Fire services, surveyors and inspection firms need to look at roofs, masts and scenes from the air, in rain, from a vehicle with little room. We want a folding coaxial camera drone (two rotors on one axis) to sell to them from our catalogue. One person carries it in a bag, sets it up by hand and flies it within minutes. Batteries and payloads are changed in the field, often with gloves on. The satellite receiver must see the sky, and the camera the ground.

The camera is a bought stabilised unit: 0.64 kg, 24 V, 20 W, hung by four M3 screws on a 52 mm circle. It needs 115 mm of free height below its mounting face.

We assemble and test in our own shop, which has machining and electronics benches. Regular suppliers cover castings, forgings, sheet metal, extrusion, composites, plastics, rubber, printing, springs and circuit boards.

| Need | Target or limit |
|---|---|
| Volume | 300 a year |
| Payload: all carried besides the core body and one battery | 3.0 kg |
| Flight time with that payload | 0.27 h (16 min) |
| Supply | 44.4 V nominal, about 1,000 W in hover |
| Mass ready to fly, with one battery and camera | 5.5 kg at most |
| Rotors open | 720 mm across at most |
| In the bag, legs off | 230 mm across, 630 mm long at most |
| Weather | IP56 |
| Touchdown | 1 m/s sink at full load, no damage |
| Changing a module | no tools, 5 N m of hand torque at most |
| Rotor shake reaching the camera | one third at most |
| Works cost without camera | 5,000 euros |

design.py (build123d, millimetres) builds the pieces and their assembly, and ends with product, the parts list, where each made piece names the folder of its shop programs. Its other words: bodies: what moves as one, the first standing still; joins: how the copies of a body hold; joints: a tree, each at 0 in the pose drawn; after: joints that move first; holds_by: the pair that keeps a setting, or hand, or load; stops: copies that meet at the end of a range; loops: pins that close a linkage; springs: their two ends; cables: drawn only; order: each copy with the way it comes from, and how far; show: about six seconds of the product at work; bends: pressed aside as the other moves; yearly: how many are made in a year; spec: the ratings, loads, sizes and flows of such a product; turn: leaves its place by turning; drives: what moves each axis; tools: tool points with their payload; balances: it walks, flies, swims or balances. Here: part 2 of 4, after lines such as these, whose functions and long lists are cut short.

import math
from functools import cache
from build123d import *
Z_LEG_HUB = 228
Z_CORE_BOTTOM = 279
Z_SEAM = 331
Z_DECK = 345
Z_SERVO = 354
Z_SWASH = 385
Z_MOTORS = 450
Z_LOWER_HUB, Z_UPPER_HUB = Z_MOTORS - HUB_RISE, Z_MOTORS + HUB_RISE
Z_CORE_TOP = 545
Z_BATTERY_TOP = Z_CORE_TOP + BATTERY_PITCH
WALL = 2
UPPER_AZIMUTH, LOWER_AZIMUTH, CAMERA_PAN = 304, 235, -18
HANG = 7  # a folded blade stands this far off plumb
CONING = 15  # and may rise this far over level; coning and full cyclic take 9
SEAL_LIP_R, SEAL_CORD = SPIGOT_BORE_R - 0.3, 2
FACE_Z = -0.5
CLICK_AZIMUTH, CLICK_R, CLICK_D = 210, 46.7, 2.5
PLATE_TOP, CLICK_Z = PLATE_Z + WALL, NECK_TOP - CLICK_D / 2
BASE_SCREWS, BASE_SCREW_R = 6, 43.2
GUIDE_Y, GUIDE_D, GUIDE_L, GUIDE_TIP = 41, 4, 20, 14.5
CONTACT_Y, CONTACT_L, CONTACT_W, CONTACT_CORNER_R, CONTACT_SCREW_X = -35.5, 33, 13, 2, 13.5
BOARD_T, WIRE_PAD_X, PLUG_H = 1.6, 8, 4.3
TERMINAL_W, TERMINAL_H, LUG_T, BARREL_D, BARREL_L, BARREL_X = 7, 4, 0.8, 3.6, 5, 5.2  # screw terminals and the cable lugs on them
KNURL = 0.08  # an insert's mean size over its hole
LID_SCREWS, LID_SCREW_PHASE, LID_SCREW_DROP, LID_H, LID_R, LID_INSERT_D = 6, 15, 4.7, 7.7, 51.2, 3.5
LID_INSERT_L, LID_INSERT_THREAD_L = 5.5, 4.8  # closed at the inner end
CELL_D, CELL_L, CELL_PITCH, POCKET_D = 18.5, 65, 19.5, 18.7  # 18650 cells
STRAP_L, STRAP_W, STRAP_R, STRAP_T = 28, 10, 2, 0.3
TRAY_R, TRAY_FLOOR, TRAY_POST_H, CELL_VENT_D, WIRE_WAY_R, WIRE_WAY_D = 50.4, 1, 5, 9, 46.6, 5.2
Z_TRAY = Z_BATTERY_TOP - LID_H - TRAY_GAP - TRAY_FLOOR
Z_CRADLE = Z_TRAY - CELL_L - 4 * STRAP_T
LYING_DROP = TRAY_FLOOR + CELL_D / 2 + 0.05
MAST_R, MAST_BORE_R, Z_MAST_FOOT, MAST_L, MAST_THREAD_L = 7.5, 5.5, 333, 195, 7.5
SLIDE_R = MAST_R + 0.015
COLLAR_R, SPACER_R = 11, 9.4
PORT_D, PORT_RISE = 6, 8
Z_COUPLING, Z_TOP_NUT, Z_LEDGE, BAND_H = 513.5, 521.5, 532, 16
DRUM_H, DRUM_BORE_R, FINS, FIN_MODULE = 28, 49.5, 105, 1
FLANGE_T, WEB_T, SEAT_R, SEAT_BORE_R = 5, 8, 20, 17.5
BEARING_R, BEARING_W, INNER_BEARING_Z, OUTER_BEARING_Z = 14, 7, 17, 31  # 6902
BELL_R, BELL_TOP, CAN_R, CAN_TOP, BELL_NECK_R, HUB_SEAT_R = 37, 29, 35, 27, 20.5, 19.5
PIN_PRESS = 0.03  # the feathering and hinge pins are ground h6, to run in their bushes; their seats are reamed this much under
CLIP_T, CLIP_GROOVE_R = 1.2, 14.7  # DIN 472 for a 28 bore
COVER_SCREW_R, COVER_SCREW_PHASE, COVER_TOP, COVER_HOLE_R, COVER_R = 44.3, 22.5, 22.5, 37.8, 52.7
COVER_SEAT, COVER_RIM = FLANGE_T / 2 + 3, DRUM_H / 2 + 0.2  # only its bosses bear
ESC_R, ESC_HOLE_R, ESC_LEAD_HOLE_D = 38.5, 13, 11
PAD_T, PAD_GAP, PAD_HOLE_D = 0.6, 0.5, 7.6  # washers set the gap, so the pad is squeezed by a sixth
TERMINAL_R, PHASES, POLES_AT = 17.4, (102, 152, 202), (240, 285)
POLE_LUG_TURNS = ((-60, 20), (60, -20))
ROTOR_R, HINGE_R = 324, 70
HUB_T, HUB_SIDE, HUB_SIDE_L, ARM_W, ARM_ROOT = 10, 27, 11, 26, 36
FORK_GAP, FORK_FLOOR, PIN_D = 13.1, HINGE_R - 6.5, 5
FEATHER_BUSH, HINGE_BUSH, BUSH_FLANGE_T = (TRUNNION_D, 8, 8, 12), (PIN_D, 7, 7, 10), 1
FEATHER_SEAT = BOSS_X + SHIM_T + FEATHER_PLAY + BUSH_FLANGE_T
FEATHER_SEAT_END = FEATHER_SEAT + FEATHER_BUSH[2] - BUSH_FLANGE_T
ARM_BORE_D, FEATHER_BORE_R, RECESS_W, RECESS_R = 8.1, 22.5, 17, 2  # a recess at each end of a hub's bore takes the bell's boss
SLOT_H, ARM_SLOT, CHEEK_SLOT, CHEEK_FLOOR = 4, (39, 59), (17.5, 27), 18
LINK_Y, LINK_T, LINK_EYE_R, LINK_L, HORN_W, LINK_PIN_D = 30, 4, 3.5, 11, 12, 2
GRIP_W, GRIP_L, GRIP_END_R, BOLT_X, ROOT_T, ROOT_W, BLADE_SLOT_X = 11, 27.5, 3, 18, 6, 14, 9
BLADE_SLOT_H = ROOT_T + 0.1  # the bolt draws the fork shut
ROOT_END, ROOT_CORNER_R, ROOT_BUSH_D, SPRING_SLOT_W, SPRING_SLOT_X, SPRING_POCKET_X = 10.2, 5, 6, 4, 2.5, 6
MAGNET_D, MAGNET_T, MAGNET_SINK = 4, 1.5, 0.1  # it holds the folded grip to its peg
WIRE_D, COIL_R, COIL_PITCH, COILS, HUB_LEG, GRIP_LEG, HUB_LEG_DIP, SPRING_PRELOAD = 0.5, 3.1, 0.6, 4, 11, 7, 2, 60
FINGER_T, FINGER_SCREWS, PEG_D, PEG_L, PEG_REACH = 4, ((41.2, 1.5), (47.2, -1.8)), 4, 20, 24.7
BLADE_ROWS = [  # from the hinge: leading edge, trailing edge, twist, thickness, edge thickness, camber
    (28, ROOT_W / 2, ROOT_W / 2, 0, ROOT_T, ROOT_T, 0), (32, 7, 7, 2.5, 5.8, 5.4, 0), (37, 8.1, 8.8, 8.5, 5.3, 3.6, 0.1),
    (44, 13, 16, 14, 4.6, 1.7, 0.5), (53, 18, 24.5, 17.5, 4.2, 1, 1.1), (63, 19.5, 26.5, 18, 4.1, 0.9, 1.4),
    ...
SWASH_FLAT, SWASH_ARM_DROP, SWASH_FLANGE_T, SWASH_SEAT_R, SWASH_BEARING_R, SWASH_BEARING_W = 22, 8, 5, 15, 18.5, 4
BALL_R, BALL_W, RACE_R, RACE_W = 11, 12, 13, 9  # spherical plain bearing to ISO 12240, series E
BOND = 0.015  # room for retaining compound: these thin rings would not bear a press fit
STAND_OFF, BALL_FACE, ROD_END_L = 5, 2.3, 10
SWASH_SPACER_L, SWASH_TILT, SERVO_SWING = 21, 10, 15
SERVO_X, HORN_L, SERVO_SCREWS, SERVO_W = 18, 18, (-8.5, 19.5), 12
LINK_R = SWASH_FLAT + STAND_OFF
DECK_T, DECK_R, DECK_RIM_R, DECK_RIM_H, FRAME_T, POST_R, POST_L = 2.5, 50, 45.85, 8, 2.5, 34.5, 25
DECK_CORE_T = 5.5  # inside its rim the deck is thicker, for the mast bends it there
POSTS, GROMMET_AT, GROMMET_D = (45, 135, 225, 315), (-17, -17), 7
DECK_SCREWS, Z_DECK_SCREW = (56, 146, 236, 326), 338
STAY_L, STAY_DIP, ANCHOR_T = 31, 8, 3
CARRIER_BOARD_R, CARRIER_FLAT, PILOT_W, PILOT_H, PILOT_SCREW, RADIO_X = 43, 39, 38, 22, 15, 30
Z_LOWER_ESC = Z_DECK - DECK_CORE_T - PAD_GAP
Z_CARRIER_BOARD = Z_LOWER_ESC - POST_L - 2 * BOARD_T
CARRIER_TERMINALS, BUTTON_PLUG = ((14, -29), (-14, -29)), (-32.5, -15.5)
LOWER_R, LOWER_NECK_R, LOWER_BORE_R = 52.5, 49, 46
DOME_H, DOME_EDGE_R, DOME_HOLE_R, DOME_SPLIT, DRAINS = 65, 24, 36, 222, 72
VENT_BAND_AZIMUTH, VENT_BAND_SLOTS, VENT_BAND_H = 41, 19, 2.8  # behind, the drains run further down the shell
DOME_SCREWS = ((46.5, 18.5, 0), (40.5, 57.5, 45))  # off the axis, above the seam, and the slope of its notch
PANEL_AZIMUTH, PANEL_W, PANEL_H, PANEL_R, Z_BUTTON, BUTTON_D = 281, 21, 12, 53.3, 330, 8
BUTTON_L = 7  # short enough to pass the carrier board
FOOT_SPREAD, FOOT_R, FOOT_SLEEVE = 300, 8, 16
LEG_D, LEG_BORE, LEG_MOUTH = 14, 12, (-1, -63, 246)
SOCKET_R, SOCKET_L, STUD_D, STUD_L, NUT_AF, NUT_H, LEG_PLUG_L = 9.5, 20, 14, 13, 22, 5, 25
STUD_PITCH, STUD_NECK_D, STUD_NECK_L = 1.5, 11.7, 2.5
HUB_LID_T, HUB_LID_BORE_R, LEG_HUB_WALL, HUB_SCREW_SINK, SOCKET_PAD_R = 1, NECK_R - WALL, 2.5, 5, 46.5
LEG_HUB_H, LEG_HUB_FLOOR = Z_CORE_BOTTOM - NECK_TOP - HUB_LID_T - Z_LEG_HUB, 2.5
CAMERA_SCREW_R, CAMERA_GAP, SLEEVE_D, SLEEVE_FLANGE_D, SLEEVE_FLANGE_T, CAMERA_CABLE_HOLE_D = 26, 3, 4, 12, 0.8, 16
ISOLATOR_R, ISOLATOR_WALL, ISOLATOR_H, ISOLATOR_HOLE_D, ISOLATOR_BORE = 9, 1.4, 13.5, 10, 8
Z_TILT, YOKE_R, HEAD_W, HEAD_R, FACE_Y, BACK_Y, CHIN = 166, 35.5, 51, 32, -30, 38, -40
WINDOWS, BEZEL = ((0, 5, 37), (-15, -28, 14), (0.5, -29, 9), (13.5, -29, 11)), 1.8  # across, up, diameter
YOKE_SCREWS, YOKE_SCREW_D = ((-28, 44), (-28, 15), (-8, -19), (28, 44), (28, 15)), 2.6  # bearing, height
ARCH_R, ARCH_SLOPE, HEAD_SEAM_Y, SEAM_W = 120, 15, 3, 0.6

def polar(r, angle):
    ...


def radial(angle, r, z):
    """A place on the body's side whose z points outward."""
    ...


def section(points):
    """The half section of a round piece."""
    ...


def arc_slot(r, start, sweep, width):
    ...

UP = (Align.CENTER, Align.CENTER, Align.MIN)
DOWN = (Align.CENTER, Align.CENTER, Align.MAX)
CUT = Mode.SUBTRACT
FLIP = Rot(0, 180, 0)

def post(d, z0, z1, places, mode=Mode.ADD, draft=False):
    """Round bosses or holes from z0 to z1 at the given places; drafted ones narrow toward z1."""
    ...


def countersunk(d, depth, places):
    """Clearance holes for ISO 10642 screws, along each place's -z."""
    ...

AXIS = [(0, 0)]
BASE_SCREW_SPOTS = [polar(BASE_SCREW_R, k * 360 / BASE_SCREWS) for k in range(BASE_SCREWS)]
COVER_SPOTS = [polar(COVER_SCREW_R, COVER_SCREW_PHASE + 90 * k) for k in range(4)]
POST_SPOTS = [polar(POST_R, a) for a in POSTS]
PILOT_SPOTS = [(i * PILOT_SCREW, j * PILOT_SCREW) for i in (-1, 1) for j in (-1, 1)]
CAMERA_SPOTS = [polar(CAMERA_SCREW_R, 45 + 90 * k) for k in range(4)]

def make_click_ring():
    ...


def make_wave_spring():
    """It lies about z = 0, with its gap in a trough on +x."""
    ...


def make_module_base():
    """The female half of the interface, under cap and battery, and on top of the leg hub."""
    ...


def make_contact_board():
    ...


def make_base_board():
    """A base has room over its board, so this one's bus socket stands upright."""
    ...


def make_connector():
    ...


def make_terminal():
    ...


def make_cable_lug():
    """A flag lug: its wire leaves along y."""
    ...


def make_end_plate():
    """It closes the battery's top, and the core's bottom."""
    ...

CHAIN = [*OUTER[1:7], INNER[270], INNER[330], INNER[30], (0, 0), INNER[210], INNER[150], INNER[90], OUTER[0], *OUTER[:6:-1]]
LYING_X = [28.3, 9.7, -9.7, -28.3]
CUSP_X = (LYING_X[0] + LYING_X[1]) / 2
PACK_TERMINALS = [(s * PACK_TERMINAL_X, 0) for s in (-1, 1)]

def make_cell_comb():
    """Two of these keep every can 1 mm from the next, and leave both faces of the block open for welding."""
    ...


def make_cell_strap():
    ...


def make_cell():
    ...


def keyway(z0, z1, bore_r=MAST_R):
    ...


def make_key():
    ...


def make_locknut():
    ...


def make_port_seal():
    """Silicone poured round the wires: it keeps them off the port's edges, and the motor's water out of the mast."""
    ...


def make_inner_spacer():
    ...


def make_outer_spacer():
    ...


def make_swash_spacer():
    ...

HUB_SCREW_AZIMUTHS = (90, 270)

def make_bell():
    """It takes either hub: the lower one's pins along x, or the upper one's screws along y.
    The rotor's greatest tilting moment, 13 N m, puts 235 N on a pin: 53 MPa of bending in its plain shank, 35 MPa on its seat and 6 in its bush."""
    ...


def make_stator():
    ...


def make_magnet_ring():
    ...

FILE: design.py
def make_motor_cover():
    rim, seat = COVER_RIM, FLANGE_T / 2
    crown = ThreePointArc((COVER_R, rim + 1.3), (47.5, 20.1), (COVER_HOLE_R, COVER_TOP))
    with BuildPart() as cover:
        post(8, COVER_TOP, seat, COVER_SPOTS, draft=True)
        with BuildSketch(Plane.XZ):
            with BuildLine():
                add(crown)
                Polyline(crown @ 1, (0, COVER_TOP), (0, 0), (COVER_R, 0), crown @ 0)
            make_face()
        revolve(axis=Axis.Z, mode=Mode.INTERSECT)
        with BuildSketch(Plane.XZ):
            with BuildLine():
                add(crown)
                Line(crown @ 1, (COVER_HOLE_R, COVER_TOP - WALL))
                ThreePointArc((COVER_HOLE_R, COVER_TOP - WALL), (44, 19.3), (DRUM_BORE_R - 1.8, rim + 2))
                Polyline((DRUM_BORE_R - 1.8, rim + 2), (DRUM_BORE_R - 1.7, rim - 2.5), (DRUM_BORE_R - 0.4, rim - 2.5), (DRUM_BORE_R - 0.15, rim), (COVER_R, rim), crown @ 0)
            make_face()
        revolve(axis=Axis.Z)
        post(5.5, COVER_TOP, COVER_SEAT, COVER_SPOTS, CUT, draft=True)
        post(2.9, seat, COVER_SEAT, COVER_SPOTS, CUT)
    return cover.part


ESC_LEAD_HOLE = (-GROMMET_AT[0], GROMMET_AT[1])  # the servos' leads pass the lower board, which lies face down


def controller_outline(screw_d):
    with BuildSketch() as outline:
        Circle(ESC_R)
        Circle(ESC_HOLE_R, mode=CUT)
        with Locations(ESC_LEAD_HOLE):
            Circle(ESC_LEAD_HOLE_D / 2, mode=CUT)
        with Locations(*POST_SPOTS):
            Circle(screw_d / 2, mode=CUT)
    return outline.sketch


def make_controller_board():
    with BuildPart() as board:
        extrude(controller_outline(3.2), BOARD_T)
    return board.part


def pad_outline():
    with BuildSketch() as outline:
        add(controller_outline(3.2))
        with PolarLocations(POST_R + 4, len(POSTS), POSTS[0]):  # room for the washers
            SlotCenterToCenter(8, PAD_HOLE_D, mode=CUT)
    return outline.sketch


def make_thermal_pad():
    with BuildPart() as pad:
        extrude(pad_outline(), PAD_T)
    return pad.part


# ================================================================ rotors

HALF_TURNS = (Rot(), Rot(0, 0, 180))


def hub_outline(horns):
    with BuildSketch() as outline:
        half = [(HUB_SIDE_L, -HUB_SIDE), (ARM_ROOT, -ARM_W / 2), (HINGE_R + HUB_T / 2, -ARM_W / 2), (HINGE_R + HUB_T / 2, ARM_W / 2), (ARM_ROOT, ARM_W / 2), (HUB_SIDE_L, HUB_SIDE)]
        Polygon(*half, *[(-x, -y) for x, y in half], align=None)
        if horns:  # one takes the pitch link, the other balances it
            Rectangle(HORN_W, 2 * (LINK_Y + LINK_EYE_R))
            fillet([v for v in outline.vertices() if abs(v.X) < HORN_W / 2 + 1 and abs(v.Y) < LINK_Y], 2)
        fillet([v for v in outline.vertices() if abs(abs(v.X) - ARM_ROOT) < 0.1], 6)
    return outline.sketch


def fork_gaps(horns):
    with BuildSketch() as gaps:
        with PolarLocations(FORK_FLOOR + 8, 2):
            RectangleRounded(16, FORK_GAP, 1.5)
        if horns:
            with Locations((0, LINK_Y + 1)):
                RectangleRounded(LINK_T + 0.1, 12, 1.5)
    return gaps.sketch


def recess_outline():
    with BuildSketch() as outline:
        RectangleRounded(2 * FEATHER_SEAT, RECESS_W, RECESS_R)
    return outline.sketch


def hub_blank(horns):
    with BuildPart() as hub:
        extrude(hub_outline(horns), HUB_T / 2, both=True)
        with BuildSketch(Plane.XZ):
            SlotCenterToCenter(2 * HINGE_R, HUB_T)
        extrude(amount=2 * HUB_SIDE, both=True, mode=Mode.INTERSECT)
        extrude(fork_gaps(horns), HUB_T, both=True, mode=CUT)
        extrude(recess_outline(), HUB_T, both=True, mode=CUT)
        for turn in HALF_TURNS:
            with Locations(turn * Pos(HINGE_R, 0, 0) * Rot(90, 0, 0)):
                Cylinder(HINGE_BUSH[1] / 2, ARM_W, mode=CUT)
            with Locations(*[turn * Pos(x, -ARM_W / 2, z) * Rot(90, 0, 0) for x, z in FINGER_SCREWS]):
                Cylinder(1.25, ARM_W / 2, align=DOWN, mode=CUT)
            with Locations(turn * radial(0, FORK_FLOOR, 0)):
                Cylinder(ARM_BORE_D / 2, FORK_FLOOR - FEATHER_SEAT_END, align=DOWN, mode=CUT)
            side = Plane(turn * Rot(-90, 0, 0))
            with BuildSketch(side):
                with Locations((sum(ARM_SLOT) / 2, 0)):
                    SlotCenterToCenter(ARM_SLOT[1] - ARM_SLOT[0], SLOT_H)
            extrude(amount=ARM_W, mode=CUT)
            with BuildSketch(side.offset(CHEEK_FLOOR)):
                with GridLocations(sum(CHEEK_SLOT), 0, 2, 1):
                    SlotCenterToCenter(CHEEK_SLOT[1] - CHEEK_SLOT[0], SLOT_H)
            extrude(amount=HUB_SIDE, mode=CUT)
    return hub.part


def make_upper_hub():
    with BuildPart() as hub:
        add(hub_blank(False))
        post(2 * HUB_SEAT_R, -HUB_T, HUB_T, AXIS, CUT)
        countersunk(3, HUB_SIDE - HUB_SEAT_R + 1, [radial(a, HUB_SIDE, 0) for a in HUB_SCREW_AZIMUTHS])
    return hub.part


def make_lower_hub():
    """The feathering bracket: both blades rock with it about its span.
    Along the span it bears on the bell through a bush's flange and a shim, either way. A finger screw ends behind each pin, and keeps it in."""
    with BuildPart() as hub:
        add(hub_blank(True))
        post(2 * FEATHER_BORE_R, -HUB_T, HUB_T, AXIS, CUT)
        with Locations(Rot(0, 90, 0)):
            Cylinder(FEATHER_BUSH[1] / 2, 2 * FEATHER_SEAT_END, mode=CUT)
        with Locations(Pos(0, LINK_Y, 0) * Rot(0, 90, 0)):
            Cylinder(LINK_PIN_D / 2 - 0.01, HORN_W, mode=CUT)
    return hub.part


def grip_outline():
    """Seen along the pin. The heel meets the floor of the hub's fork when the blade has risen to its coning angle."""
    r, lean = HUB_T / 2, math.radians(CONING)
    heel = [(-(HINGE_R - FORK_FLOOR - 0.08 - z * math.sin(lean)) / math.cos(lean), z) for z in (r, 3)]
    with BuildSketch() as outline:
        with BuildLine():
            Polyline((0, -r), (GRIP_L, -r), (GRIP_L, r), *heel, polar(r, 190))
            RadiusArc(polar(r, 190), (0, -r), -r)
        make_face()
    return outline.sketch


SPRING_FLOOR = -COIL_R - WIRE_D / 2


def make_grip():
    """Its pin is pressed into it, and rocks in the hub's two bushes. At 4000 rpm they carry 1 kN, 17 MPa; flapping 6 degrees each way
    that is 1.2 MPa m/s, and 0.3 in hover, where their lining bears 1.8 without pause."""
    with BuildPart() as grip:
        extrude(Plane.XZ * grip_outline(), GRIP_W / 2, both=True)
        fillet(grip.edges().filter_by(Axis.Z).group_by(Axis.X)[-1], GRIP_END_R)
        with Locations(Rot(90, 0, 0)):
            Cylinder((PIN_D - PIN_PRESS) / 2, GRIP_W, mode=CUT)
        with BuildSketch(Plane.XZ):
            with Locations((BLADE_SLOT_X + GRIP_L / 2, 0)):
                RectangleRounded(GRIP_L, BLADE_SLOT_H, 1.5)
        extrude(amount=GRIP_W, both=True, mode=CUT)
        for end, floor in ((SPRING_SLOT_X, -HUB_T), (SPRING_POCKET_X, SPRING_FLOOR)):  # room for the coil, and the ledge for its leg
            with BuildSketch(Plane.XY.offset(floor)):
                SlotCenterPoint((end - 8, 0), (end, 0), SPRING_SLOT_W)
            extrude(amount=2 * HUB_T, mode=CUT)
        post(4.1, -HUB_T, HUB_T, [(BOLT_X, 0)], CUT)
        post(MAGNET_D + 0.1, -HUB_T, 0, [(PEG_REACH, 0)], CUT)
    return grip.part


def make_bush(bore, d, length, flange_d):
    """Its flange lies over z = 0. It comes oversize, to be pressed in; each pair is then burnished in line to this bore."""
    inside, r, end = bore / 2 + 0.015, d / 2 + 0.02, BUSH_FLANGE_T - length
    with BuildPart() as bush:
        revolve(section([(inside, end), (r, end, 0.3), (r, 0), (flange_d / 2, 0), (flange_d / 2, BUSH_FLANGE_T), (inside, BUSH_FLANGE_T, 0.3)]), Axis.Z)
    return bush.part


SPRING_WRAP = 360 * COILS + 270 + HANG - HUB_LEG_DIP
SPRING_W = SPRING_WRAP / 360 * COIL_PITCH


def make_fold_spring():
    """Wound about z; it winds tighter as the blade rises."""
    with BuildPart() as spring:
        post(2 * COIL_R + WIRE_D, -(SPRING_W + WIRE_D) / 2, (SPRING_W + WIRE_D) / 2, AXIS)
        post(2 * COIL_R - WIRE_D, -SPRING_W, SPRING_W, AXIS, CUT)
        with Locations(Pos(COIL_R, 0, -SPRING_W / 2) * Rot(90, 0, 0)):
            Cylinder(WIRE_D / 2 - 0.005, GRIP_LEG, align=UP)
        with Locations(Rot(0, 0, SPRING_WRAP) * Pos(COIL_R, 0, SPRING_W / 2) * Rot(-90, 0, 0)):
            Cylinder(WIRE_D / 2 - 0.005, HUB_LEG, align=UP)
    return spring.part


FOLDED = Pos(HINGE_R, 0, 0) * Rot(0, 90 - HANG, 0)
PEG = (FOLDED * Pos(PEG_REACH, 0, -(HUB_T + PEG_D) / 2)).position
PEG_SPOT = (PEG.X, PEG.Z)


def finger_outline():
    (a, ra), (b, rb) = (FINGER_SCREWS[0], 3.4), (PEG_SPOT, 4.4)
    way, spread = math.degrees(math.atan2(b[1] - a[1], b[0] - a[0])), math.degrees(math.acos((ra - rb) / math.dist(a, b)))
    rim = lambda c, r, angle: Vector(c) + Vector(polar(r, angle))
    with BuildSketch() as outline:
        with BuildLine():
            ThreePointArc(rim(a, ra, way + spread), rim(a, ra, way + 180), rim(a, ra, way - spread))
            Line(rim(a, ra, way - spread), rim(b, rb, way - spread))
            ThreePointArc(rim(b, rb, way - spread), rim(b, rb, way), rim(b, rb, way + spread))
            Polyline(rim(b, rb, way + spread), rim(FINGER_SCREWS[1], 3.6, way + 90), rim(a, ra, way + spread))
        make_face()
    return outline.sketch


def make_rest_finger():
    with BuildPart() as finger:
        extrude(finger_outline(), FINGER_T, dir=(0, 0, 1))
        post(2.7, 0, FINGER_T, FINGER_SCREWS, CUT)
        post(PEG_D - 0.02, 0, FINGER_T, [PEG_SPOT], CUT)
    return finger.part


def camber_point(row, share):
    """On a section's mean line, a share of the chord behind its leading edge, which lies toward +y."""
    x, lead, trail, twist, _, _, camber = row
    y = lead - share * (lead + trail)
    return Vector(x, y, y * math.tan(math.radians(twist)) + 4 * camber * share * (1 - share))


def airfoil(row):
    def point(share, side):
        thick, edge = row[4:6]
        half = edge / 2 + (thick - edge) / 2 * 3.07 * share ** 0.6 * (1 - share) * (1 - 0.08 * share)
        return camber_point(row, share) + Vector(0, 0, side * half)
    top, bottom = ([point(share, side) for share in (0, 0.08, 0.22, 0.4, 0.6, 0.8, 1)] for side in (1, -1))
    return Face(Wire([Edge.make_spline(top), Edge.make_line(top[-1], bottom[-1]), Edge.make_spline(bottom[::-1]), Edge.make_line(bottom[0], top[0])]))


@cache
def make_lower_blade():
    """At 4000 rpm it pulls 850 N, which a steel bush spreads over the root: 24 MPa in bearing, 18 across the hole."""
    with BuildPart() as blade:
        loft([airfoil(row) for row in BLADE_ROWS])
        with BuildSketch() as root:
            with Locations((ROOT_END, 0)):
                Rectangle(BLADE_ROWS[0][0] - ROOT_END, ROOT_W, align=(Align.MIN, Align.CENTER))
            fillet(root.vertices().group_by(Axis.X)[0], ROOT_CORNER_R)
            with Locations((BOLT_X, 0)):
                Circle(ROOT_BUSH_D / 2 + 0.02, mode=CUT)
        extrude(amount=ROOT_T / 2, both=True)
    return blade.part


def make_upper_blade():
    with BuildPart() as blade:
        add(mirror(make_lower_blade(), Plane.XZ, mode=Mode.PRIVATE))
    return blade.part


# ================================================================ cyclic control

SWASH_BOTTOM, SWASH_FLANGE_TOP = -SWASH_ARM_DROP - SWASH_FLANGE_T / 2, -SWASH_ARM_DROP + SWASH_FLANGE_T / 2
SWASH_RING_SECTION = [(RACE_R - 1, SWASH_BOTTOM, 0.3), (24, SWASH_BOTTOM), (24, SWASH_FLANGE_TOP), (SWASH_SEAT_R + 1, SWASH_FLANGE_TOP), (SWASH_SEAT_R + 1, -SWASH_BEARING_W / 2),
                      (SWASH_SEAT_R - BOND, -SWASH_BEARING_W / 2), (SWASH_SEAT_R - BOND, RACE_W / 2, 0.4), (RACE_R + BOND, RACE_W / 2, 0.4), (RACE_R + BOND, -RACE_W / 2), (RACE_R - 1, -RACE_W / 2)]
SWASH_ROTOR_BOTTOM, SWASH_ROTOR_TOP = -3, 3.5
SWASH_ROTOR_SECTION = [(SWASH_BEARING_R + BOND, SWASH_ROTOR_BOTTOM, 0.4), (26, SWASH_ROTOR_BOTTOM), (26, SWASH_ROTOR_TOP), (SWASH_BEARING_R - 1, SWASH_ROTOR_TOP, 0.3),
                       (SWASH_BEARING_R - 1, SWASH_BEARING_W / 2), (SWASH_BEARING_R + BOND, SWASH_BEARING_W / 2)]
SWASH_ARMS = (0, 90, 180)  # for the two servo links and the stay


def swash_ring_outline():
    with BuildSketch() as outline:
        RegularPolygon(SWASH_FLAT, 8, major_radius=False, rotation=22.5)
    return outline.sketch


def make_swash_ring():
    with BuildPart() as ring:
        revolve(section(SWASH_RING_SECTION), Axis.Z)
        extrude(swash_ring_outline(), 20, both=True, mode=Mode.INTERSECT)
        with Locations(*[radial(a, SWASH_FLAT, -SWASH_ARM_DROP) for a in SWASH_ARMS]):
            Cylinder(1, SWASH_FLAT - RACE_R + 2, align=DOWN, mode=CUT)
    return ring.part


def swash_rotor_outline():
    with BuildSketch() as outline:
        Circle(SWASH_BEARING_R + 2.5)
        Rectangle(7, 2 * (LINK_Y - STAND_OFF))
        fillet([v for v in outline.vertices() if abs(v.X) < 4 and abs(v.Y) < SWASH_BEARING_R + 3], 3.5)
    return outline.sketch


def make_swash_rotor():
    with BuildPart() as ring:
        revolve(section(SWASH_ROTOR_SECTION), Axis.Z)
        extrude(swash_rotor_outline(), 20, both=True, mode=Mode.INTERSECT)
        with Locations(radial(90, LINK_Y - STAND_OFF, 0)):
            Cylinder(1, 8, align=DOWN, mode=CUT)
    return ring.part


def make_swash_ball():
    with BuildPart() as ball:
        Sphere(BALL_R)
        Box(3 * BALL_R, 3 * BALL_R, BALL_W, mode=Mode.INTERSECT)
        Cylinder(MAST_R, BALL_W, mode=CUT)
    return ball.part


def make_swash_race():
    with BuildPart() as race:
        Cylinder(RACE_R, RACE_W)
        Sphere(BALL_R + 0.04, mode=CUT)
    return race.part


def link_outline():
    with BuildSketch() as outline:
        with BuildLine():
            Polyline((-LINK_EYE_R, 0), (-2.5, -LINK_L), (2.5, -LINK_L), (LINK_EYE_R, 0))
            ThreePointArc((LINK_EYE_R, 0), (0, LINK_EYE_R), (-LINK_EYE_R, 0))
        make_face()
    return outline.sketch


def make_pitch_link():
    with BuildPart() as link:
        extrude(link_outline(), LINK_T / 2, both=True)
        Cylinder(LINK_PIN_D / 2 + 0.015, LINK_T, mode=CUT)
        with Locations(Pos(0, -LINK_L, 0) * Rot(90, 0, 0)):
            Cylinder(1, 8, align=DOWN, mode=CUT)
    return link.part


def make_rod_end():
    """The eye lies about z, the shank points along +x."""
    with BuildPart() as end:
        Cylinder(LINK_EYE_R, 3)
        with Locations(radial(0, ROD_END_L, 0)):
            Cone(1.4, 2, ROD_END_L - 3, align=DOWN)
            Cylinder(1, 6, align=DOWN, mode=CUT)
        Sphere(2.43, mode=CUT)
    return end.part


def make_rod_ball():
    with BuildPart() as ball:
        Sphere(2.4)
        post(2.9, -STAND_OFF, BALL_FACE, AXIS)
        post(4, -STAND_OFF, 1 - STAND_OFF, AXIS)
        post(2.05, -STAND_OFF, 3, AXIS, CUT)
    return ball.part


def make_servo():
    """The output points along z; the case lies along +x."""
    with BuildPart() as servo:
        with BuildSketch():
            with Locations((sum(SERVO_SCREWS) / 2, 0)):
                RectangleRounded(23, SERVO_W, 1)
        extrude(amount=-27.5)
        with Locations((sum(SERVO_SCREWS) / 2, 0, -5)):
            Box(32, SERVO_W - 2, 2.5, align=DOWN)
        post(2, -8, -5, [(x, 0) for x in SERVO_SCREWS], CUT)
        post(5.1, -5, 0, AXIS, CUT)
    return servo.part


def make_servo_shaft():
    with BuildPart() as shaft:
        post(5, -5, 3, AXIS)
        post(2, -3, 3, AXIS, CUT)
    return shaft.part


def make_servo_horn():
    with BuildPart() as horn:
        with BuildSketch(Plane.XY.offset(1.3)):
            Circle(4)
            SlotCenterPoint((-HORN_L / 2, 0), (0, 0), 5)
        extrude(amount=2.7)
        post(5, 0, 3, AXIS, CUT)
        post(2.2, 0, 4, AXIS, CUT)
        post(2, 0, 4, [(-HORN_L, 0)], CUT)
    return horn.part


SERVOS = [Location(Plane((SERVO_X, -HORN_L, Z_SERVO), (0, -1, 0), (1, 0, 0))), Location(Plane((-HORN_L, SERVO_X, Z_SERVO), (-1, 0, 0), (0, 1, 0)))]
# The stay keeps the swash ring from turning.
STAY = radial(SWASH_ARMS[2], LINK_R, Z_SWASH - SWASH_ARM_DROP) * Rot(0, 0, 90 - STAY_DIP)
ANCHOR = STAY * Pos(STAY_L, 0, 0) * Rot(0, 0, 180)


def make_servo_frame():
    rise, y, z = Z_SERVO - Z_DECK, ANCHOR.position.Y, ANCHOR.position.Z - Z_DECK
    with BuildPart() as frame:
        with BuildSketch():
            Circle(POST_R + 6.5)
            Circle(COLLAR_R + 0.3, mode=CUT)
            with Locations((LINK_R - 2, -3), (-3, LINK_R - 2)):  # room for the horns
                Circle(8.5, mode=CUT)
            with Locations(GROMMET_AT):
                Circle(GROMMET_D / 2 + 2.5, mode=CUT)
            with Locations(*POST_SPOTS):
                Circle(1.7, mode=CUT)
        extrude(amount=FRAME_T)
        for servo in SERVOS:
            for x, shift in zip(SERVO_SCREWS, (-0.7, 0.7)):
                ear = Pos(0, 0, -Z_DECK) * servo * Pos(x, 0, -3)
                with Locations(Pos(0, 0, 4 - rise / 2 - 2) * ear * Pos(shift, 0, 0)):
                    Box(5.8, rise + 4, 4)
                with Locations(ear):
                    Cylinder(1.15, 4, mode=CUT)
        with BuildSketch(Plane.YZ.offset(-SWASH_FLAT)):  # the stay's post
            Polygon((y - 3, 0), (y + 7.5, 0), (y + 3, z), (y - 3, z), align=None)
            with Locations((y, z)):
                Circle(3)
                Circle(1.1, mode=CUT)
        extrude(amount=ANCHOR_T)
        with BuildSketch(Plane.XZ.offset(-y + 1)):
            Polygon((ANCHOR_T - SWASH_FLAT, 0), (9 - SWASH_FLAT, 0), (ANCHOR_T - SWASH_FLAT, z - 5), align=None)
        extrude(amount=-2)
        post(6.2, FRAME_T, z, POST_SPOTS, CUT)  # room for the screws' heads
    return frame.part


DECK_HUB_TOP = Z_SWASH - BALL_W / 2 - SWASH_SPACER_L - Z_DECK
DECK_SECTION = [(SLIDE_R, -DECK_CORE_T, 0.3), (DECK_RIM_R - 4.5, -DECK_CORE_T), (DECK_RIM_R - 4.5, -DECK_T - DECK_RIM_H, 0.3), (DECK_RIM_R, -DECK_T - DECK_RIM_H, 0.6), (DECK_RIM_R, -DECK_T),
                (DECK_R, -DECK_T), (DECK_R, 0, 0.5), (COLLAR_R, 0), (COLLAR_R, DECK_HUB_TOP, 0.5), (SLIDE_R, DECK_HUB_TOP, 0.3)]


def make_deck():
    with BuildPart() as deck:
        revolve(section(DECK_SECTION), Axis.Z)
        keyway(-DECK_CORE_T, DECK_HUB_TOP)
        post(3.2, -DECK_CORE_T, 0, POST_SPOTS, CUT)
        post(GROMMET_D, -DECK_CORE_T, 0, [GROMMET_AT], CUT)
        with Locations(*[radial(a, DECK_RIM_R, Z_DECK_SCREW - Z_DECK) for a in DECK_SCREWS]):
            Cylinder(1.25, 6, align=DOWN, mode=CUT)
    return deck.part


def make_grommet(hole, plate, bore, bores=AXIS, lip=1):
    with BuildPart() as grommet:
        r = hole / 2
        revolve(section([(0, -plate - lip), (r + 1.5, -plate - lip, 0.3), (r + 1.5, -plate), (r, -plate), (r, 0), (r + 1.5, 0), (r + 1.5, lip, 0.3), (0, lip)]), Axis.Z)
        post(bore, -plate - lip, lip, bores, CUT)
    return grommet.part


# ================================================================ avionics and the lower body

def make_carrier_board():
    with BuildPart() as board:
        Cylinder(CARRIER_BOARD_R, BOARD_T, align=UP)
        with Locations((0, -CARRIER_FLAT, 0)):  # leads pass here
            Box(2 * CARRIER_BOARD_R, 10, BOARD_T, align=(Align.CENTER, Align.MAX, Align.MIN), mode=CUT)
        post(3.2, 0, BOARD_T, POST_SPOTS, CUT)
        post(2.7, 0, BOARD_T, PILOT_SPOTS, CUT)
    return board.part


def make_autopilot():
    with BuildPart() as module:
        with BuildSketch():
            RectangleRounded(PILOT_W, PILOT_W, 3)
        extrude(amount=-PILOT_H)
        post(2.5, -6, 0, PILOT_SPOTS, CUT)
    return module.part


def make_radio():
    with BuildPart() as module:
        Box(19, 28, 6, align=DOWN)
    return module.part


def make_standoff():
    with BuildPart() as standoff:
        with BuildSketch():
            RegularPolygon(2.75, 6, major_radius=False)
            Circle(1.5, mode=CUT)
        extrude(amount=POST_L)
    return standoff.part


SHELL_SEAM = Z_SEAM - Z_CORE_BOTTOM
SHELL_WIDEST = (LOWER_R + 0.35, SHELL_SEAM - 3)
NECK_SCREWS = [radial(a - PANEL_AZIMUTH, LOWER_NECK_R - 0.07, Z_DECK_SCREW - Z_CORE_BOTTOM) for a in DECK_SCREWS]
PANELS = [radial(a, PANEL_R, Z_BUTTON - Z_CORE_BOTTOM) for a in (0, 180)]

def lower_shell_moulding():
    """Two panels straddle the seam: the button's on +x, and the vent's."""
    seam, top, inner = SHELL_SEAM, Z_DECK - DECK_T - Z_CORE_BOTTOM, LOWER_R - 1.7
    with BuildPart() as panels:
        with BuildSketch(*[Plane(p) for p in PANELS]):
            RectangleRounded(PANEL_H, PANEL_W, 1.2)
        extrude(amount=-5)
        revolve(section([(PANEL_R - WALL, 0), (PANEL_R, 0), (PANEL_R, top), (PANEL_R - WALL + 0.2, top), (PANEL_R - WALL, seam)]), Axis.Z, mode=Mode.INTERSECT)
    with BuildPart() as shell:
        revolve(section([(LID_R + 0.1, 0), (LOWER_R - 0.15, 0), SHELL_WIDEST, (LOWER_R - 0.6, seam - 2.1), (LOWER_R - 0.6, seam), (LOWER_NECK_R, seam), (LOWER_NECK_R - 0.12, top),
                         (LOWER_NECK_R - 1.1, top), (LOWER_NECK_R - 1.1, top - 1.2), (LOWER_BORE_R, top - 1.2), (LOWER_BORE_R + 0.12, seam - 2), (inner - 0.7, seam - 4),
                         (inner, LID_H + 0.1), (LID_R + 0.02, LID_H + 0.1)]), Axis.Z)
        with Locations((0, 0, seam)), PolarLocations(LOWER_R - 0.5, DRAINS):
            Box(4, 1.6, 1.2, align=DOWN, mode=CUT)
        band = (VENT_BAND_SLOTS - 1) * 360 / DRAINS
        with Locations((0, 0, seam)), PolarLocations(LOWER_R + 0.5, VENT_BAND_SLOTS, VENT_BAND_AZIMUTH - PANEL_AZIMUTH - band / 2, band, endpoint=True):
            Box(4, 1.6, VENT_BAND_H, align=DOWN, mode=CUT)
        add(panels.part)
        with Locations(*PANELS):
            CounterBoreHole(BUTTON_D / 2 + 0.05, BUTTON_D / 2 + 0.8, 0.8, 10)
    return shell.part


def make_lower_shell():
    with BuildPart() as shell:
        add(lower_shell_moulding())
        countersunk(2.5, 4, NECK_SCREWS)
    return shell.part


def make_button():
    with BuildPart() as button:
        revolve(section([(0, -BUTTON_L), (BUTTON_D / 2, -BUTTON_L), (BUTTON_D / 2, 0), (4.6, 0), (4.6, 1.4, 0.5), (3, 1.4), (3, 0.7), (2.5, 0.7), (2.5, 1.5, 0.3), (0, 1.5)]), Axis.Z)
    return button.part


def make_vent():
    with BuildPart() as vent:
        revolve(section([(2, -8), (BUTTON_D / 2, -8), (BUTTON_D / 2, 0), (4.6, 0), (4.6, 1.4, 0.5), (0, 1.4), (0, 0), (2, 0)]), Axis.Z)
    return vent.part


def dome_section(inset):
    with BuildSketch(Plane.XZ) as half:
        Polygon((0, 0), (LOWER_R - inset, 0), (LOWER_R - 0.6 - inset, DOME_H - inset), (0, DOME_H - inset), align=None)
        fillet([v for v in half.vertices() if v.X > 1 and v.Y > 1], DOME_EDGE_R - inset)
    return half.sketch


DOME_CLAMP, DOME_LIP = 4, DOME_H + 0.8  # from the split to a screw's head, and to its nut
DOME_BOSSES = [Location(Plane((s * x, 0, z), (s * polar(1, slope)[0], 0, polar(1, slope)[1]), (0, 1, 0))) for x, z, slope in DOME_SCREWS for s in (1, -1)]
NOTCH_W = 5.2  # it holds a nut by its flats


def dome_notches(start, width):
    with BuildPart() as notches:
        for boss in DOME_BOSSES:
            with BuildSketch(Plane(boss).offset(start)):
                SlotCenterPoint((5, 0), (-1, 0), width)
            extrude(amount=34, taper=-0.6)
    return notches.part


def make_dome_half():
    """It lies on the +y side of the split. Screws go in at +x and meet the nuts of the other half."""
    hook = Z_DECK - DECK_T - Z_SEAM - 0.1
    with BuildPart() as outside:
        revolve(dome_section(0), Axis.Z, 180)
    with BuildPart() as half:
        add(outside.part)
        revolve(dome_section(WALL), Axis.Z, mode=CUT)
        revolve(section([(LOWER_R - WALL, 0), (LOWER_R + 1, 0), (LOWER_R + 1, 0.45)]), Axis.Z, mode=CUT)
        # a rib that hooks under the deck
        revolve(section([(LOWER_NECK_R + 0.1, hook - 1.7), (LOWER_R - 1, hook - 2.5), (LOWER_R - 1, hook + 0.2), (LOWER_NECK_R + 0.1, hook - 0.1)]), Axis.Z, 180)
        add(dome_notches(0, NOTCH_W + 3))
        add(outside.part, mode=Mode.INTERSECT)
        revolve(section([(DOME_HOLE_R, DOME_H - 3.5), (DOME_HOLE_R + 2, DOME_H - 3.5), (DOME_HOLE_R + 2, DOME_LIP - 0.5), (DOME_HOLE_R, DOME_LIP)]), Axis.Z, 180)
        post(2 * DOME_HOLE_R, DOME_H / 2, DOME_H + 2, AXIS, CUT)
        with Locations(*DOME_BOSSES):
            Cylinder(1.45, DOME_CLAMP, align=UP, mode=CUT)
        add(dome_notches(DOME_CLAMP, NOTCH_W), mode=CUT)
        with Locations((polar(PANEL_R, PANEL_AZIMUTH - DOME_SPLIT)[0] - 1, 0, Z_BUTTON - Z_SEAM)):  # the panel's notch is open the way the half comes on
            Box(19.6, 3 * PANEL_R, PANEL_H + 0.4, mode=CUT)
    return half.part


# ================================================================ leg module and camera

LEG_LINE = Vector(-FOOT_SPREAD, -FOOT_SPREAD, FOOT_R) - Vector(LEG_MOUTH)
LEGS = [Rot(0, 0, 90 * k) * Location(Plane(LEG_MOUTH, z_dir=LEG_LINE)) for k in range(4)]
LEG_L = round(LEG_LINE.length - NUT_H - FOOT_SLEEVE)
SOCKETS, SOCKET_DEPTH = [Pos(0, 0, -Z_LEG_HUB) * leg for leg in LEGS], STUD_L + 5
SOCKET_PAD_AZIMUTH, SOCKET_PAD_ARC = 272, 24


def leg_hub_casting():
    inner = LOWER_R - LEG_HUB_WALL
    with BuildPart() as socket:
        revolve(section([(0, 0), (SOCKET_R, 0), (SOCKET_R, -SOCKET_L), (4, -SOCKET_L - 14), (0, -SOCKET_L - 14)]), Axis.Z)
    with BuildPart() as room:
        revolve(section([(0, LEG_HUB_FLOOR), (inner, LEG_HUB_FLOOR, 2), (inner, LEG_HUB_H), (0, LEG_HUB_H)]), Axis.Z)
        with BuildSketch():  # a pad behind each socket, and a column for each of the base's screws
            for k in range(len(LEGS)):
                add(arc_slot(SOCKET_PAD_R + 4, SOCKET_PAD_AZIMUTH + 90 * k + 3, SOCKET_PAD_ARC - 6, 8))
            with PolarLocations(BASE_SCREW_R + 5, BASE_SCREWS):
                SlotCenterToCenter(10, 7)
        extrude(amount=LEG_HUB_H, mode=CUT)
        post(10.5, 0, HUB_SCREW_SINK + WALL, BASE_SCREW_SPOTS, CUT)
    with BuildPart() as hub:
        Cylinder(LOWER_R, LEG_HUB_H, align=UP)
        fillet(hub.edges().sort_by(Axis.Z)[0], 5)
        with Locations(*SOCKETS):
            add(socket.part)
        post(4 * LOWER_R, LEG_HUB_H, 2 * LEG_HUB_H, AXIS, CUT)
        add(room.part, mode=CUT)
        post(6.5, 0, HUB_SCREW_SINK, BASE_SCREW_SPOTS, CUT)
    return hub.part


def make_leg_hub():
    """A touchdown at 1 m/s bends each root with 30 N m: 65 MPa in the socket, 190 in the ferrule's neck."""
    with BuildPart() as hub:
        add(leg_hub_casting())
        with Locations(*SOCKETS):
            Hole(STUD_D / 2, STUD_L + 2.5)
            Hole((STUD_D - STUD_PITCH) / 2, SOCKET_DEPTH)
        post(3.3, 0, LEG_HUB_H, BASE_SCREW_SPOTS, CUT)
        post(ISOLATOR_HOLE_D, 0, LEG_HUB_FLOOR, CAMERA_SPOTS, CUT)
        post(CAMERA_CABLE_HOLE_D, 0, LEG_HUB_FLOOR, AXIS, CUT)
    return hub.part


def hub_lid_outline():
    with BuildSketch() as outline:
        Circle(LOWER_R)
        Circle(HUB_LID_BORE_R, mode=CUT)
        with PolarLocations(BASE_SCREW_R + 2, BASE_SCREWS):
            SlotCenterToCenter(4, 8)
        with Locations(*BASE_SCREW_SPOTS):
            Circle(1.65, mode=CUT)
    return outline.sketch


def make_hub_lid():
    """Bedded in sealant, it closes the gap between the leg hub's wall and the base's neck."""
    with BuildPart() as lid:
        extrude(hub_lid_outline(), HUB_LID_T)
    return lid.part


FERRULE_SECTION = [(0, -STUD_L), (STUD_D / 2, -STUD_L, 1), (STUD_D / 2, -STUD_NECK_L), (STUD_NECK_D / 2, -STUD_NECK_L), (STUD_NECK_D / 2, 0), (12, 0, 1.4), (12, NUT_H, 1.4),
                   (LEG_BORE / 2 - 0.05, NUT_H), (LEG_BORE / 2 - 0.05, NUT_H + LEG_PLUG_L, 0.6), (0, NUT_H + LEG_PLUG_L)]


def make_ferrule():
    with BuildPart() as ferrule:
        revolve(section(FERRULE_SECTION), Axis.Z)
        with BuildSketch():
            RegularPolygon(NUT_AF / 2, 6, major_radius=False)
        extrude(amount=2 * LEG_PLUG_L, both=True, mode=Mode.INTERSECT)
    return ferrule.part


def make_foot():
    with BuildPart() as foot:
        Sphere(FOOT_R)
        post(LEG_D, -FOOT_SLEEVE, 0, AXIS)
        post(LEG_BORE - 0.1, -FOOT_SLEEVE - 10, 0, AXIS)  # bonded into the tube
        chamfer(foot.edges().sort_by(Axis.Z)[0], 0.8)
        post(6.5, -FOOT_SLEEVE - 10, -3, AXIS, CUT, draft=True)
    return foot.part


CAMERA_TOP = Z_LEG_HUB - CAMERA_GAP - Z_TILT
YOKE_TOP, YOKE_UNDER = 52, 45


def make_camera_base():
    with BuildPart() as base:
        post(62, YOKE_TOP, CAMERA_TOP, AXIS)
        post(20, YOKE_UNDER + 2, YOKE_TOP, AXIS)
        post(3, CAMERA_TOP - 6, CAMERA_TOP, CAMERA_SPOTS, CUT)
    return base.part


def make_camera_yoke():
    inner, arm = HEAD_W / 2 + 1, 44
    with BuildPart() as bridge:
        post(2 * YOKE_R, YOKE_UNDER, YOKE_TOP - 0.2, AXIS)
        with Locations(Pos(0, -YOKE_R, YOKE_TOP - 1) * Rot(90 - ARCH_SLOPE, 0, 0) * Pos(0, -ARCH_R, 0)):  # it is arched over the lens
            Cylinder(ARCH_R, 2 * YOKE_R, rotation=(0, 0, -90), mode=CUT)
    with BuildPart() as yoke:
        with BuildSketch(Plane.YZ) as side:
            with Locations((0, -25)):
                Rectangle(arm, CAMERA_TOP + 24.5, align=(Align.CENTER, Align.MIN))
            fillet(side.vertices().group_by(Axis.Y)[0], arm / 2 - 1)
        extrude(amount=YOKE_R + 1, both=True)
        Box(2 * inner, 2 * arm, 4 * CAMERA_TOP, mode=CUT)
        Cylinder(YOKE_R, 4 * CAMERA_TOP, mode=Mode.INTERSECT)
        add(bridge.part)
        post(63, YOKE_TOP - 0.2, CAMERA_TOP, AXIS, CUT)
        post(20.1, YOKE_UNDER + 2, YOKE_TOP, AXIS, CUT)
        with Locations(radial(180, inner, -2)):  # the tilt motor's cover
            Cone(18, 15, 11.5, align=UP)
        with Locations(radial(0, inner, 0), radial(180, inner, 0)):
            Cylinder(6, 6, align=DOWN)
        with Locations(*[radial(a, YOKE_R - 1.4, z) for a, z in YOKE_SCREWS]):  # the sunk screws of the arm's cover
            Cylinder(YOKE_SCREW_D / 2 + 0.3, 2, align=UP, mode=CUT)
            Cone(YOKE_SCREW_D / 2, YOKE_SCREW_D / 2 - 0.3, 1, align=UP)
            Cylinder(0.5, 1, align=UP, mode=CUT)
    return yoke.part


def make_camera_head():
    with BuildPart() as snout:
        with BuildSketch(Plane.XZ.offset(-FACE_Y)) as face:
            with Locations((0, WINDOWS[0][1])):
                Circle(HEAD_W / 2 - 0.5)
                Rectangle(HEAD_W - 1, WINDOWS[0][1] - CHIN, align=(Align.CENTER, Align.MAX))
            fillet(face.vertices().group_by(Axis.Y)[0], 7)
        extrude(amount=FACE_Y - BACK_Y)
        fillet(snout.faces().sort_by(Axis.Y)[0].edges(), 1.5)
        with BuildSketch(Plane.YZ) as side:
            Polygon((FACE_Y - 1, CHIN - 1), (BACK_Y - 1, CHIN - 1), (BACK_Y - 1, HEAD_R), (FACE_Y - 1, HEAD_R), align=None)
            fillet(side.vertices().group_by(Axis.X)[-1].sort_by(Axis.Y)[0], 9)
            fillet(side.vertices().group_by(Axis.Y)[-1].sort_by(Axis.X)[-1], 32)
        extrude(amount=HEAD_W, both=True, mode=Mode.INTERSECT)
    with BuildPart() as head:
        Sphere(HEAD_R, rotation=(0, 90, 0))
        with Locations((0, FACE_Y + 9, 0)):
            Box(HEAD_W, 3 * HEAD_R, 3 * HEAD_R, align=(Align.CENTER, Align.MIN, Align.CENTER), mode=Mode.INTERSECT)
        add(snout.part)
        with BuildSketch(Plane.XZ.offset(-HEAD_SEAM_Y)):  # the seam of the back cover
            Circle(2 * HEAD_R)
            Circle(HEAD_R - SEAM_W, mode=CUT)
            with Locations((0, CHIN + SEAM_W)):
                RectangleRounded(HEAD_W - 1 - 2 * SEAM_W, -CHIN, 7 - SEAM_W, align=(Align.CENTER, Align.MIN), mode=CUT)
        extrude(amount=SEAM_W, mode=CUT)
        with Locations(radial(0, HEAD_W / 2, 0), radial(180, HEAD_W / 2, 0)):
            Hole(6.05, 5.1)
        for x, z, d in WINDOWS:
            with Locations(Pos(x, FACE_Y, z) * Rot(90, 0, 0)):
                CounterSinkHole(d / 2, d / 2 + BEZEL, 3, counter_sink_angle=90)
    return head.part


def make_window(d):
    with BuildPart() as window:
        with BuildSketch(Plane.XZ):
            with BuildLine():
                Polyline((0, 2.8), (0, 0), (d / 2, 0), (d / 2, 1.2))
                TangentArc((0, 2.8), (d / 2, 1.2), tangent=(1, 0))
            make_face()
        revolve(axis=Axis.Z)
    return window.part


# ================================================================ standard parts

def make_screw(d, length, head, key):
    """head: its outline (r, z), from the shank outward and up."""
    top = head[-1][1]
    with BuildPart() as screw:
        revolve(section([(0, -length), (d / 2, -length, 0.12 * d), *head, (0, top)]), Axis.Z)
        with BuildSketch(Plane.XY.offset(top)):
            RegularPolygon(key / 2, 6, major_radius=False)
        extrude(amount=-0.42 * d, mode=CUT)
    return screw.part


KEYS = {2: 1.5, 2.5: 2, 3: 2.5, 4: 3}


def make_cap_screw(d, length):
    r = {2: 1.9, 2.5: 2.25, 3: 2.75}[d]
    return make_screw(d, length, [(d / 2, 0), (r, 0), (r, d, 0.1 * d)], KEYS[d])


def make_button_screw(d, length):
    r, h = 0.95 * d, 0.55 * d
    return make_screw(d, length, [(d / 2, 0), (r, 0), (r, 0.15 * h), (0.9 * r, 0.4 * h), (0.7 * r, 0.75 * h), (0.42 * r, h)], KEYS[d] - 0.5)


def make_countersunk_screw(d, length):
    return make_screw(d, length, [(d / 2, -0.62 * d), (1.12 * d, 0)], KEYS[d] - 0.5)


def make_tapping_screw(d, length):
    r, h = 0.95 * d, 0.83 * d
    with BuildPart() as screw:
        revolve(section([(0, -length), (0.1 * d, -length), (d / 2, 0.8 * d - length), (d / 2, 0), (r, 0), (r, 0.58 * h), (0.66 * r, h), (0, h)]), Axis.Z)
        with Locations((0, 0, h)), PolarLocations(0, 2, 0, 180):
            Box(d, 0.22 * d, h / 2, align=DOWN, mode=CUT)
    return screw.part


def make_nut(d, across, h, collar=0):
    with BuildPart() as nut:
        with BuildSketch():
            RegularPolygon(across / 2, 6, major_radius=False)
        extrude(amount=h)
        if collar:
            with Locations((0, 0, h)):
                Cone(across / 2 - 0.2, across / 2 - 0.7, collar, align=UP)
        post(d, 0, h + collar, AXIS, CUT)
    return nut.part


def make_dowel(d, length):
    with BuildPart() as pin:
        revolve(section([(0, 0), (d / 2, 0, 0.1 * d), (d / 2, length, 0.1 * d), (0, length)]), Axis.Z)
    return pin.part


def make_rod(d, length):
    with BuildPart() as rod:
        revolve(section([(0, -length), (d / 2, -length, 0.12 * d), (d / 2, 0), (0, 0)]), Axis.Z)
    return rod.part


def make_tube(bore, d, z0, z1):
    with BuildPart() as tube:
        post(d, z0, z1, AXIS)
        post(bore, z0, z1, AXIS, CUT)
    return tube.part


def make_lid_insert():
    with BuildPart() as insert:
        post(LID_INSERT_D + KNURL, -LID_INSERT_L, 0, AXIS)
        post(2.5, -LID_INSERT_THREAD_L, 0, AXIS, CUT)
    return insert.part


def make_isolator():
    """It stands on the leg hub's floor, z = 0. Its neck leaves the sleeve 2 mm of sway, and its lower lip is the camera's buffer."""
    neck, bore, under, middle = ISOLATOR_HOLE_D / 2, ISOLATOR_BORE / 2, -LEG_HUB_FLOOR - 1, 6.2
    with BuildPart() as ball:
        with BuildSketch(Plane.XZ):
            with Locations((0, middle)):
                Circle(ISOLATOR_R)
                Circle(ISOLATOR_R - ISOLATOR_WALL, mode=CUT)
            Polygon((bore, 0), (ISOLATOR_R, 0), (ISOLATOR_R, ISOLATOR_H), (SLEEVE_D / 2, ISOLATOR_H), (SLEEVE_D / 2, middle), align=None, mode=Mode.INTERSECT)
        revolve(axis=Axis.Z)
        revolve(section([(bore, under), (neck + 1.2, under, 0.3), (neck + 1.2, -LEG_HUB_FLOOR), (neck, -LEG_HUB_FLOOR), (neck, 0), (neck + 1, 0), (neck + 1, 0.6), (bore, 0.6)]), Axis.Z)
        post(ISOLATOR_HOLE_D, ISOLATOR_H - ISOLATOR_WALL, ISOLATOR_H, AXIS)
        post(SLEEVE_D, middle, ISOLATOR_H, AXIS, CUT)
    return ball.part


def make_camera_grommet():
    """Its thin cone lets the cable move with the camera."""
    r, t, bore, top = CAMERA_CABLE_HOLE_D / 2, LEG_HUB_FLOOR, 1.3, 5
    with BuildPart() as grommet:
        revolve(section([(r - 1, -t - 0.7), (r + 1.5, -t - 0.7, 0.3), (r + 1.5, -t), (r, -t), (r, 0), (r + 1.5, 0), (r + 1.5, 0.7, 0.3), (r - 1, 0.7),
                         (bore + 0.8, top - 1), (bore + 0.8, top), (bore, top), (bore, top - 1.2), (r - 1, 0)]), Axis.Z)
    return grommet.part


def make_isolator_sleeve():
    """The camera's screw clamps this, not the rubber; its flange cannot pass the floor's hole."""
    foot = -ISOLATOR_H - LEG_HUB_FLOOR - CAMERA_GAP
    with BuildPart() as eyelet:
        post(SLEEVE_D, foot, 0, AXIS)
        post(SLEEVE_FLANGE_D, 0, SLEEVE_FLANGE_T, AXIS)
        with Locations((0, 0, -ISOLATOR_WALL)):  # the ball's top is buttoned over this bead
            Cone(SLEEVE_D / 2, SLEEVE_D / 2 + 0.7, 1.5, align=DOWN)
        post(3.1, foot, SLEEVE_FLANGE_T, AXIS, CUT)
    return eyelet.part


def make_circlip():
    with BuildPart() as clip:
        post(2 * CLIP_GROOVE_R, 0, CLIP_T, AXIS)
        post(2 * CLIP_GROOVE_R - 4.8, 0, CLIP_T, [(0.4, 0)], CUT)
        with Locations((CLIP_GROOVE_R, 0, 0)):
            Box(8, 6, CLIP_T, align=UP, mode=CUT)
    return clip.part


def make_o_ring(bore, cord):
    with BuildPart() as ring:
        Torus((bore + cord) / 2, cord / 2)
    return ring.part


def make_click_ball():
    with BuildPart() as ball:
        Sphere(CLICK_D / 2)
    return ball.part


# ================================================================ places

def level(z):
    return Pos(0, 0, z)


def between(a, b, z):
    """A strap's place over two upright cells."""
    return Pos((a[0] + b[0]) / 2, (a[1] + b[1]) / 2, z) * Rot(0, 0, math.degrees(math.atan2(b[1] - a[1], b[0] - a[0])))


FACES = [level(Z_CORE_BOTTOM) * FLIP, level(Z_CORE_TOP), level(Z_BATTERY_TOP)]
# At each face the spigot's board, then the base's; their connectors point at each other.
CONTACTS = [face * side for face in FACES for side in (Pos(0, CONTACT_Y, FACE_Z - WALL) * Rot(180, 0, 0), Pos(0, CONTACT_Y, PLATE_TOP))]
MOTORS = [level(Z_MOTORS), level(Z_MOTORS) * FLIP]
BELLS = [Rot(0, 0, UPPER_AZIMUTH) * MOTORS[0], Rot(0, 0, LOWER_AZIMUTH) * MOTORS[1]]
HUBS = [level(Z_UPPER_HUB) * Rot(0, 0, UPPER_AZIMUTH), level(Z_LOWER_HUB) * Rot(0, 0, LOWER_AZIMUTH)]
ARMS = [hub * turn for hub in HUBS for turn in HALF_TURNS]
GRIPS = [arm * FOLDED for arm in ARMS]
SPRINGS = [grip * Location(Plane((0, 0, 0), (0, 0, -1), (0, 1, 0))) for grip in GRIPS]
FINGERS = [arm * Pos(0, -ARM_W / 2, 0) * Rot(90, 0, 0) for arm in ARMS]
GROMMET, SWASH = Pos(*GROMMET_AT, Z_DECK), level(Z_SWASH)
SWASH_ROTOR = SWASH * Rot(0, 0, LOWER_AZIMUTH)
# Rod ends: the horn's and the swash ring's of each servo link, then the pitch link's, then the stay's.
EYES = [*[place for a in (0, 90) for place in (radial(a, LINK_R, Z_SERVO) * Rot(0, 0, 180), radial(a, LINK_R, Z_SWASH - SWASH_ARM_DROP))],
        radial(LOWER_AZIMUTH + 90, LINK_Y, Z_SWASH) * Rot(0, 0, 180), STAY, ANCHOR]
DOMES = [level(Z_SEAM) * Rot(0, 0, DOME_SPLIT) * turn for turn in HALF_TURNS]
CAMERA = level(Z_TILT) * Rot(0, 0, CAMERA_PAN)
PANES = [CAMERA * Pos(x, FACE_Y + 3, z) * Rot(90, 0, 0) for x, z, _ in WINDOWS]
Z_LYING, Z_CELL_FOOT, Z_CELL_TOP = Z_CRADLE - LYING_DROP, Z_CRADLE + 2 * STRAP_T, Z_TRAY - 2 * STRAP_T
# Neighbouring pairs lie opposite ways round.
CELLS = [*[Pos(x, y, Z_CELL_TOP) * FLIP if k // 2 % 2 else Pos(x, y, Z_CELL_FOOT) for k, (x, y) in enumerate(CHAIN)],
         *[Pos(x, s * CELL_L / 2, Z_LYING) * Rot(s * 90, 0, 0) for x, s in zip(LYING_X, (-1, -1, 1, 1))]]
UPRIGHT_PAIRS = len(CHAIN) // 2
# A strap joins the two cells of each pair at either end; a second layer joins one pair's plus to the next pair's minus.
PAIR_STRAPS = [*[between(*CHAIN[2 * k:2 * k + 2], z) for k in range(UPRIGHT_PAIRS) for z in (Z_CELL_FOOT - STRAP_T, Z_CELL_TOP)],
               *[Pos(x, s * CELL_L / 2, Z_LYING) * Rot(-s * 90, 0, 0) for x in (CUSP_X, -CUSP_X) for s in (-1, 1)]]
SERIES_STRAPS = [*[between(*CHAIN[2 * k + 1:2 * k + 3], Z_CRADLE if k % 2 else Z_TRAY - STRAP_T) for k in range(UPRIGHT_PAIRS - 1)],
                 Pos(0, CELL_L / 2 + STRAP_T, Z_LYING) * Rot(-90, 0, 0)]
ESCS = [level(Z_TOP_NUT + PAD_GAP), level(Z_LOWER_ESC) * FLIP]
# Each controller's three phases, plus and minus; then the carrier's plus and minus.
TERMINALS = [*[esc * Rot(0, 0, a) * Pos(TERMINAL_R, 0, BOARD_T) for esc in ESCS for a in (*PHASES, *POLES_AT)],
             *[Pos(x, y, Z_CARRIER_BOARD) * FLIP for x, y in CARRIER_TERMINALS]]
# Where lugs are screwed down, and the way that each of them points: the terminals, then the pack's two posts.
STUDS = [*zip([t * level(TERMINAL_H) for t in TERMINALS], [*[(0,), (0,), (0,), *POLE_LUG_TURNS] * 2, (0, 180), (180, 0)]),
         *[(Pos(x, y, Z_TRAY + TRAY_FLOOR) * Rot(0, 0, 180 * (x < 0)), (0, 90, -90)) for x, y in PACK_TERMINALS]]
CABLE_LUGS = [[place * Rot(0, 0, a) * level(k * LUG_T) for k, a in enumerate(turns)] for place, turns in STUDS]

if __name__ == "__main__":
    click_ring, module_base, contact_board, connector = make_click_ring(), make_module_base(), make_contact_board(), make_connector()
    wave_spring, base_board = make_wave_spring(), make_base_board()
    face_seal, click_ball, guide_pin = make_o_ring(2 * SEAL_LIP_R, SEAL_CORD), make_click_ball(), make_dowel(GUIDE_D, GUIDE_L)
    base_screw, contact_screw = make_tapping_screw(2.9, 9.5), make_tapping_screw(2.2, 6.5)
    end_plate, cell, cell_strap, lid_insert, shell_screw = make_end_plate(), make_cell(), make_cell_strap(), make_lid_insert(), make_countersunk_screw(2.5, 6)
    key, locknut, swash_spacer, cell_comb = make_key(), make_locknut(), make_swash_spacer(), make_cell_comb()
    inner_spacer, outer_spacer, circlip, port_seal = make_inner_spacer(), make_outer_spacer(), make_circlip(), make_port_seal()
    port_liner = make_tube(PORT_D - 1, PORT_D - 0.04, -0.5, 4)
    rotor_inner, rotor_outer = make_tube(15, 19.2, 0, BEARING_W), make_tube(19.7, 28, 0, BEARING_W)
    bell, stator, magnet_ring, motor_cover = make_bell(), make_stator(), make_magnet_ring(), make_motor_cover()
    controller_board, thermal_pad, cover_screw = make_controller_board(), make_thermal_pad(), make_cap_screw(2.5, 8)
    terminal, cable_lug, phase_screw, supply_screw = make_terminal(), make_cable_lug(), make_button_screw(3, 4), make_button_screw(3, 5)
    pad_washer, pack_insert, leg_hub_screw = make_tube(3.2, 7, 0, PAD_GAP), make_tube(3, 4 + KNURL, -4, 0), make_tapping_screw(2.9, 38)
    spigot_screw, dish_screw, hub_screw = make_cap_screw(3, 8), make_tapping_screw(2.9, 13), make_countersunk_screw(3, 12)
    grip, bush, fold_spring, hinge_pin = make_grip(), make_bush(*HINGE_BUSH), make_fold_spring(), make_dowel(PIN_D, ARM_W)
    rest_finger, rest_peg, finger_screw = make_rest_finger(), make_dowel(PEG_D, PEG_L), make_button_screw(2.5, 18)
    root_bush, fold_magnet = make_tube(4.1, ROOT_BUSH_D, -ROOT_T / 2, ROOT_T / 2), make_dowel(MAGNET_D, MAGNET_T)
    upper_blade, lower_blade, blade_bolt, blade_nut = make_upper_blade(), make_lower_blade(), make_button_screw(4, 16), make_nut(4, 7, 3.2, 1.8)
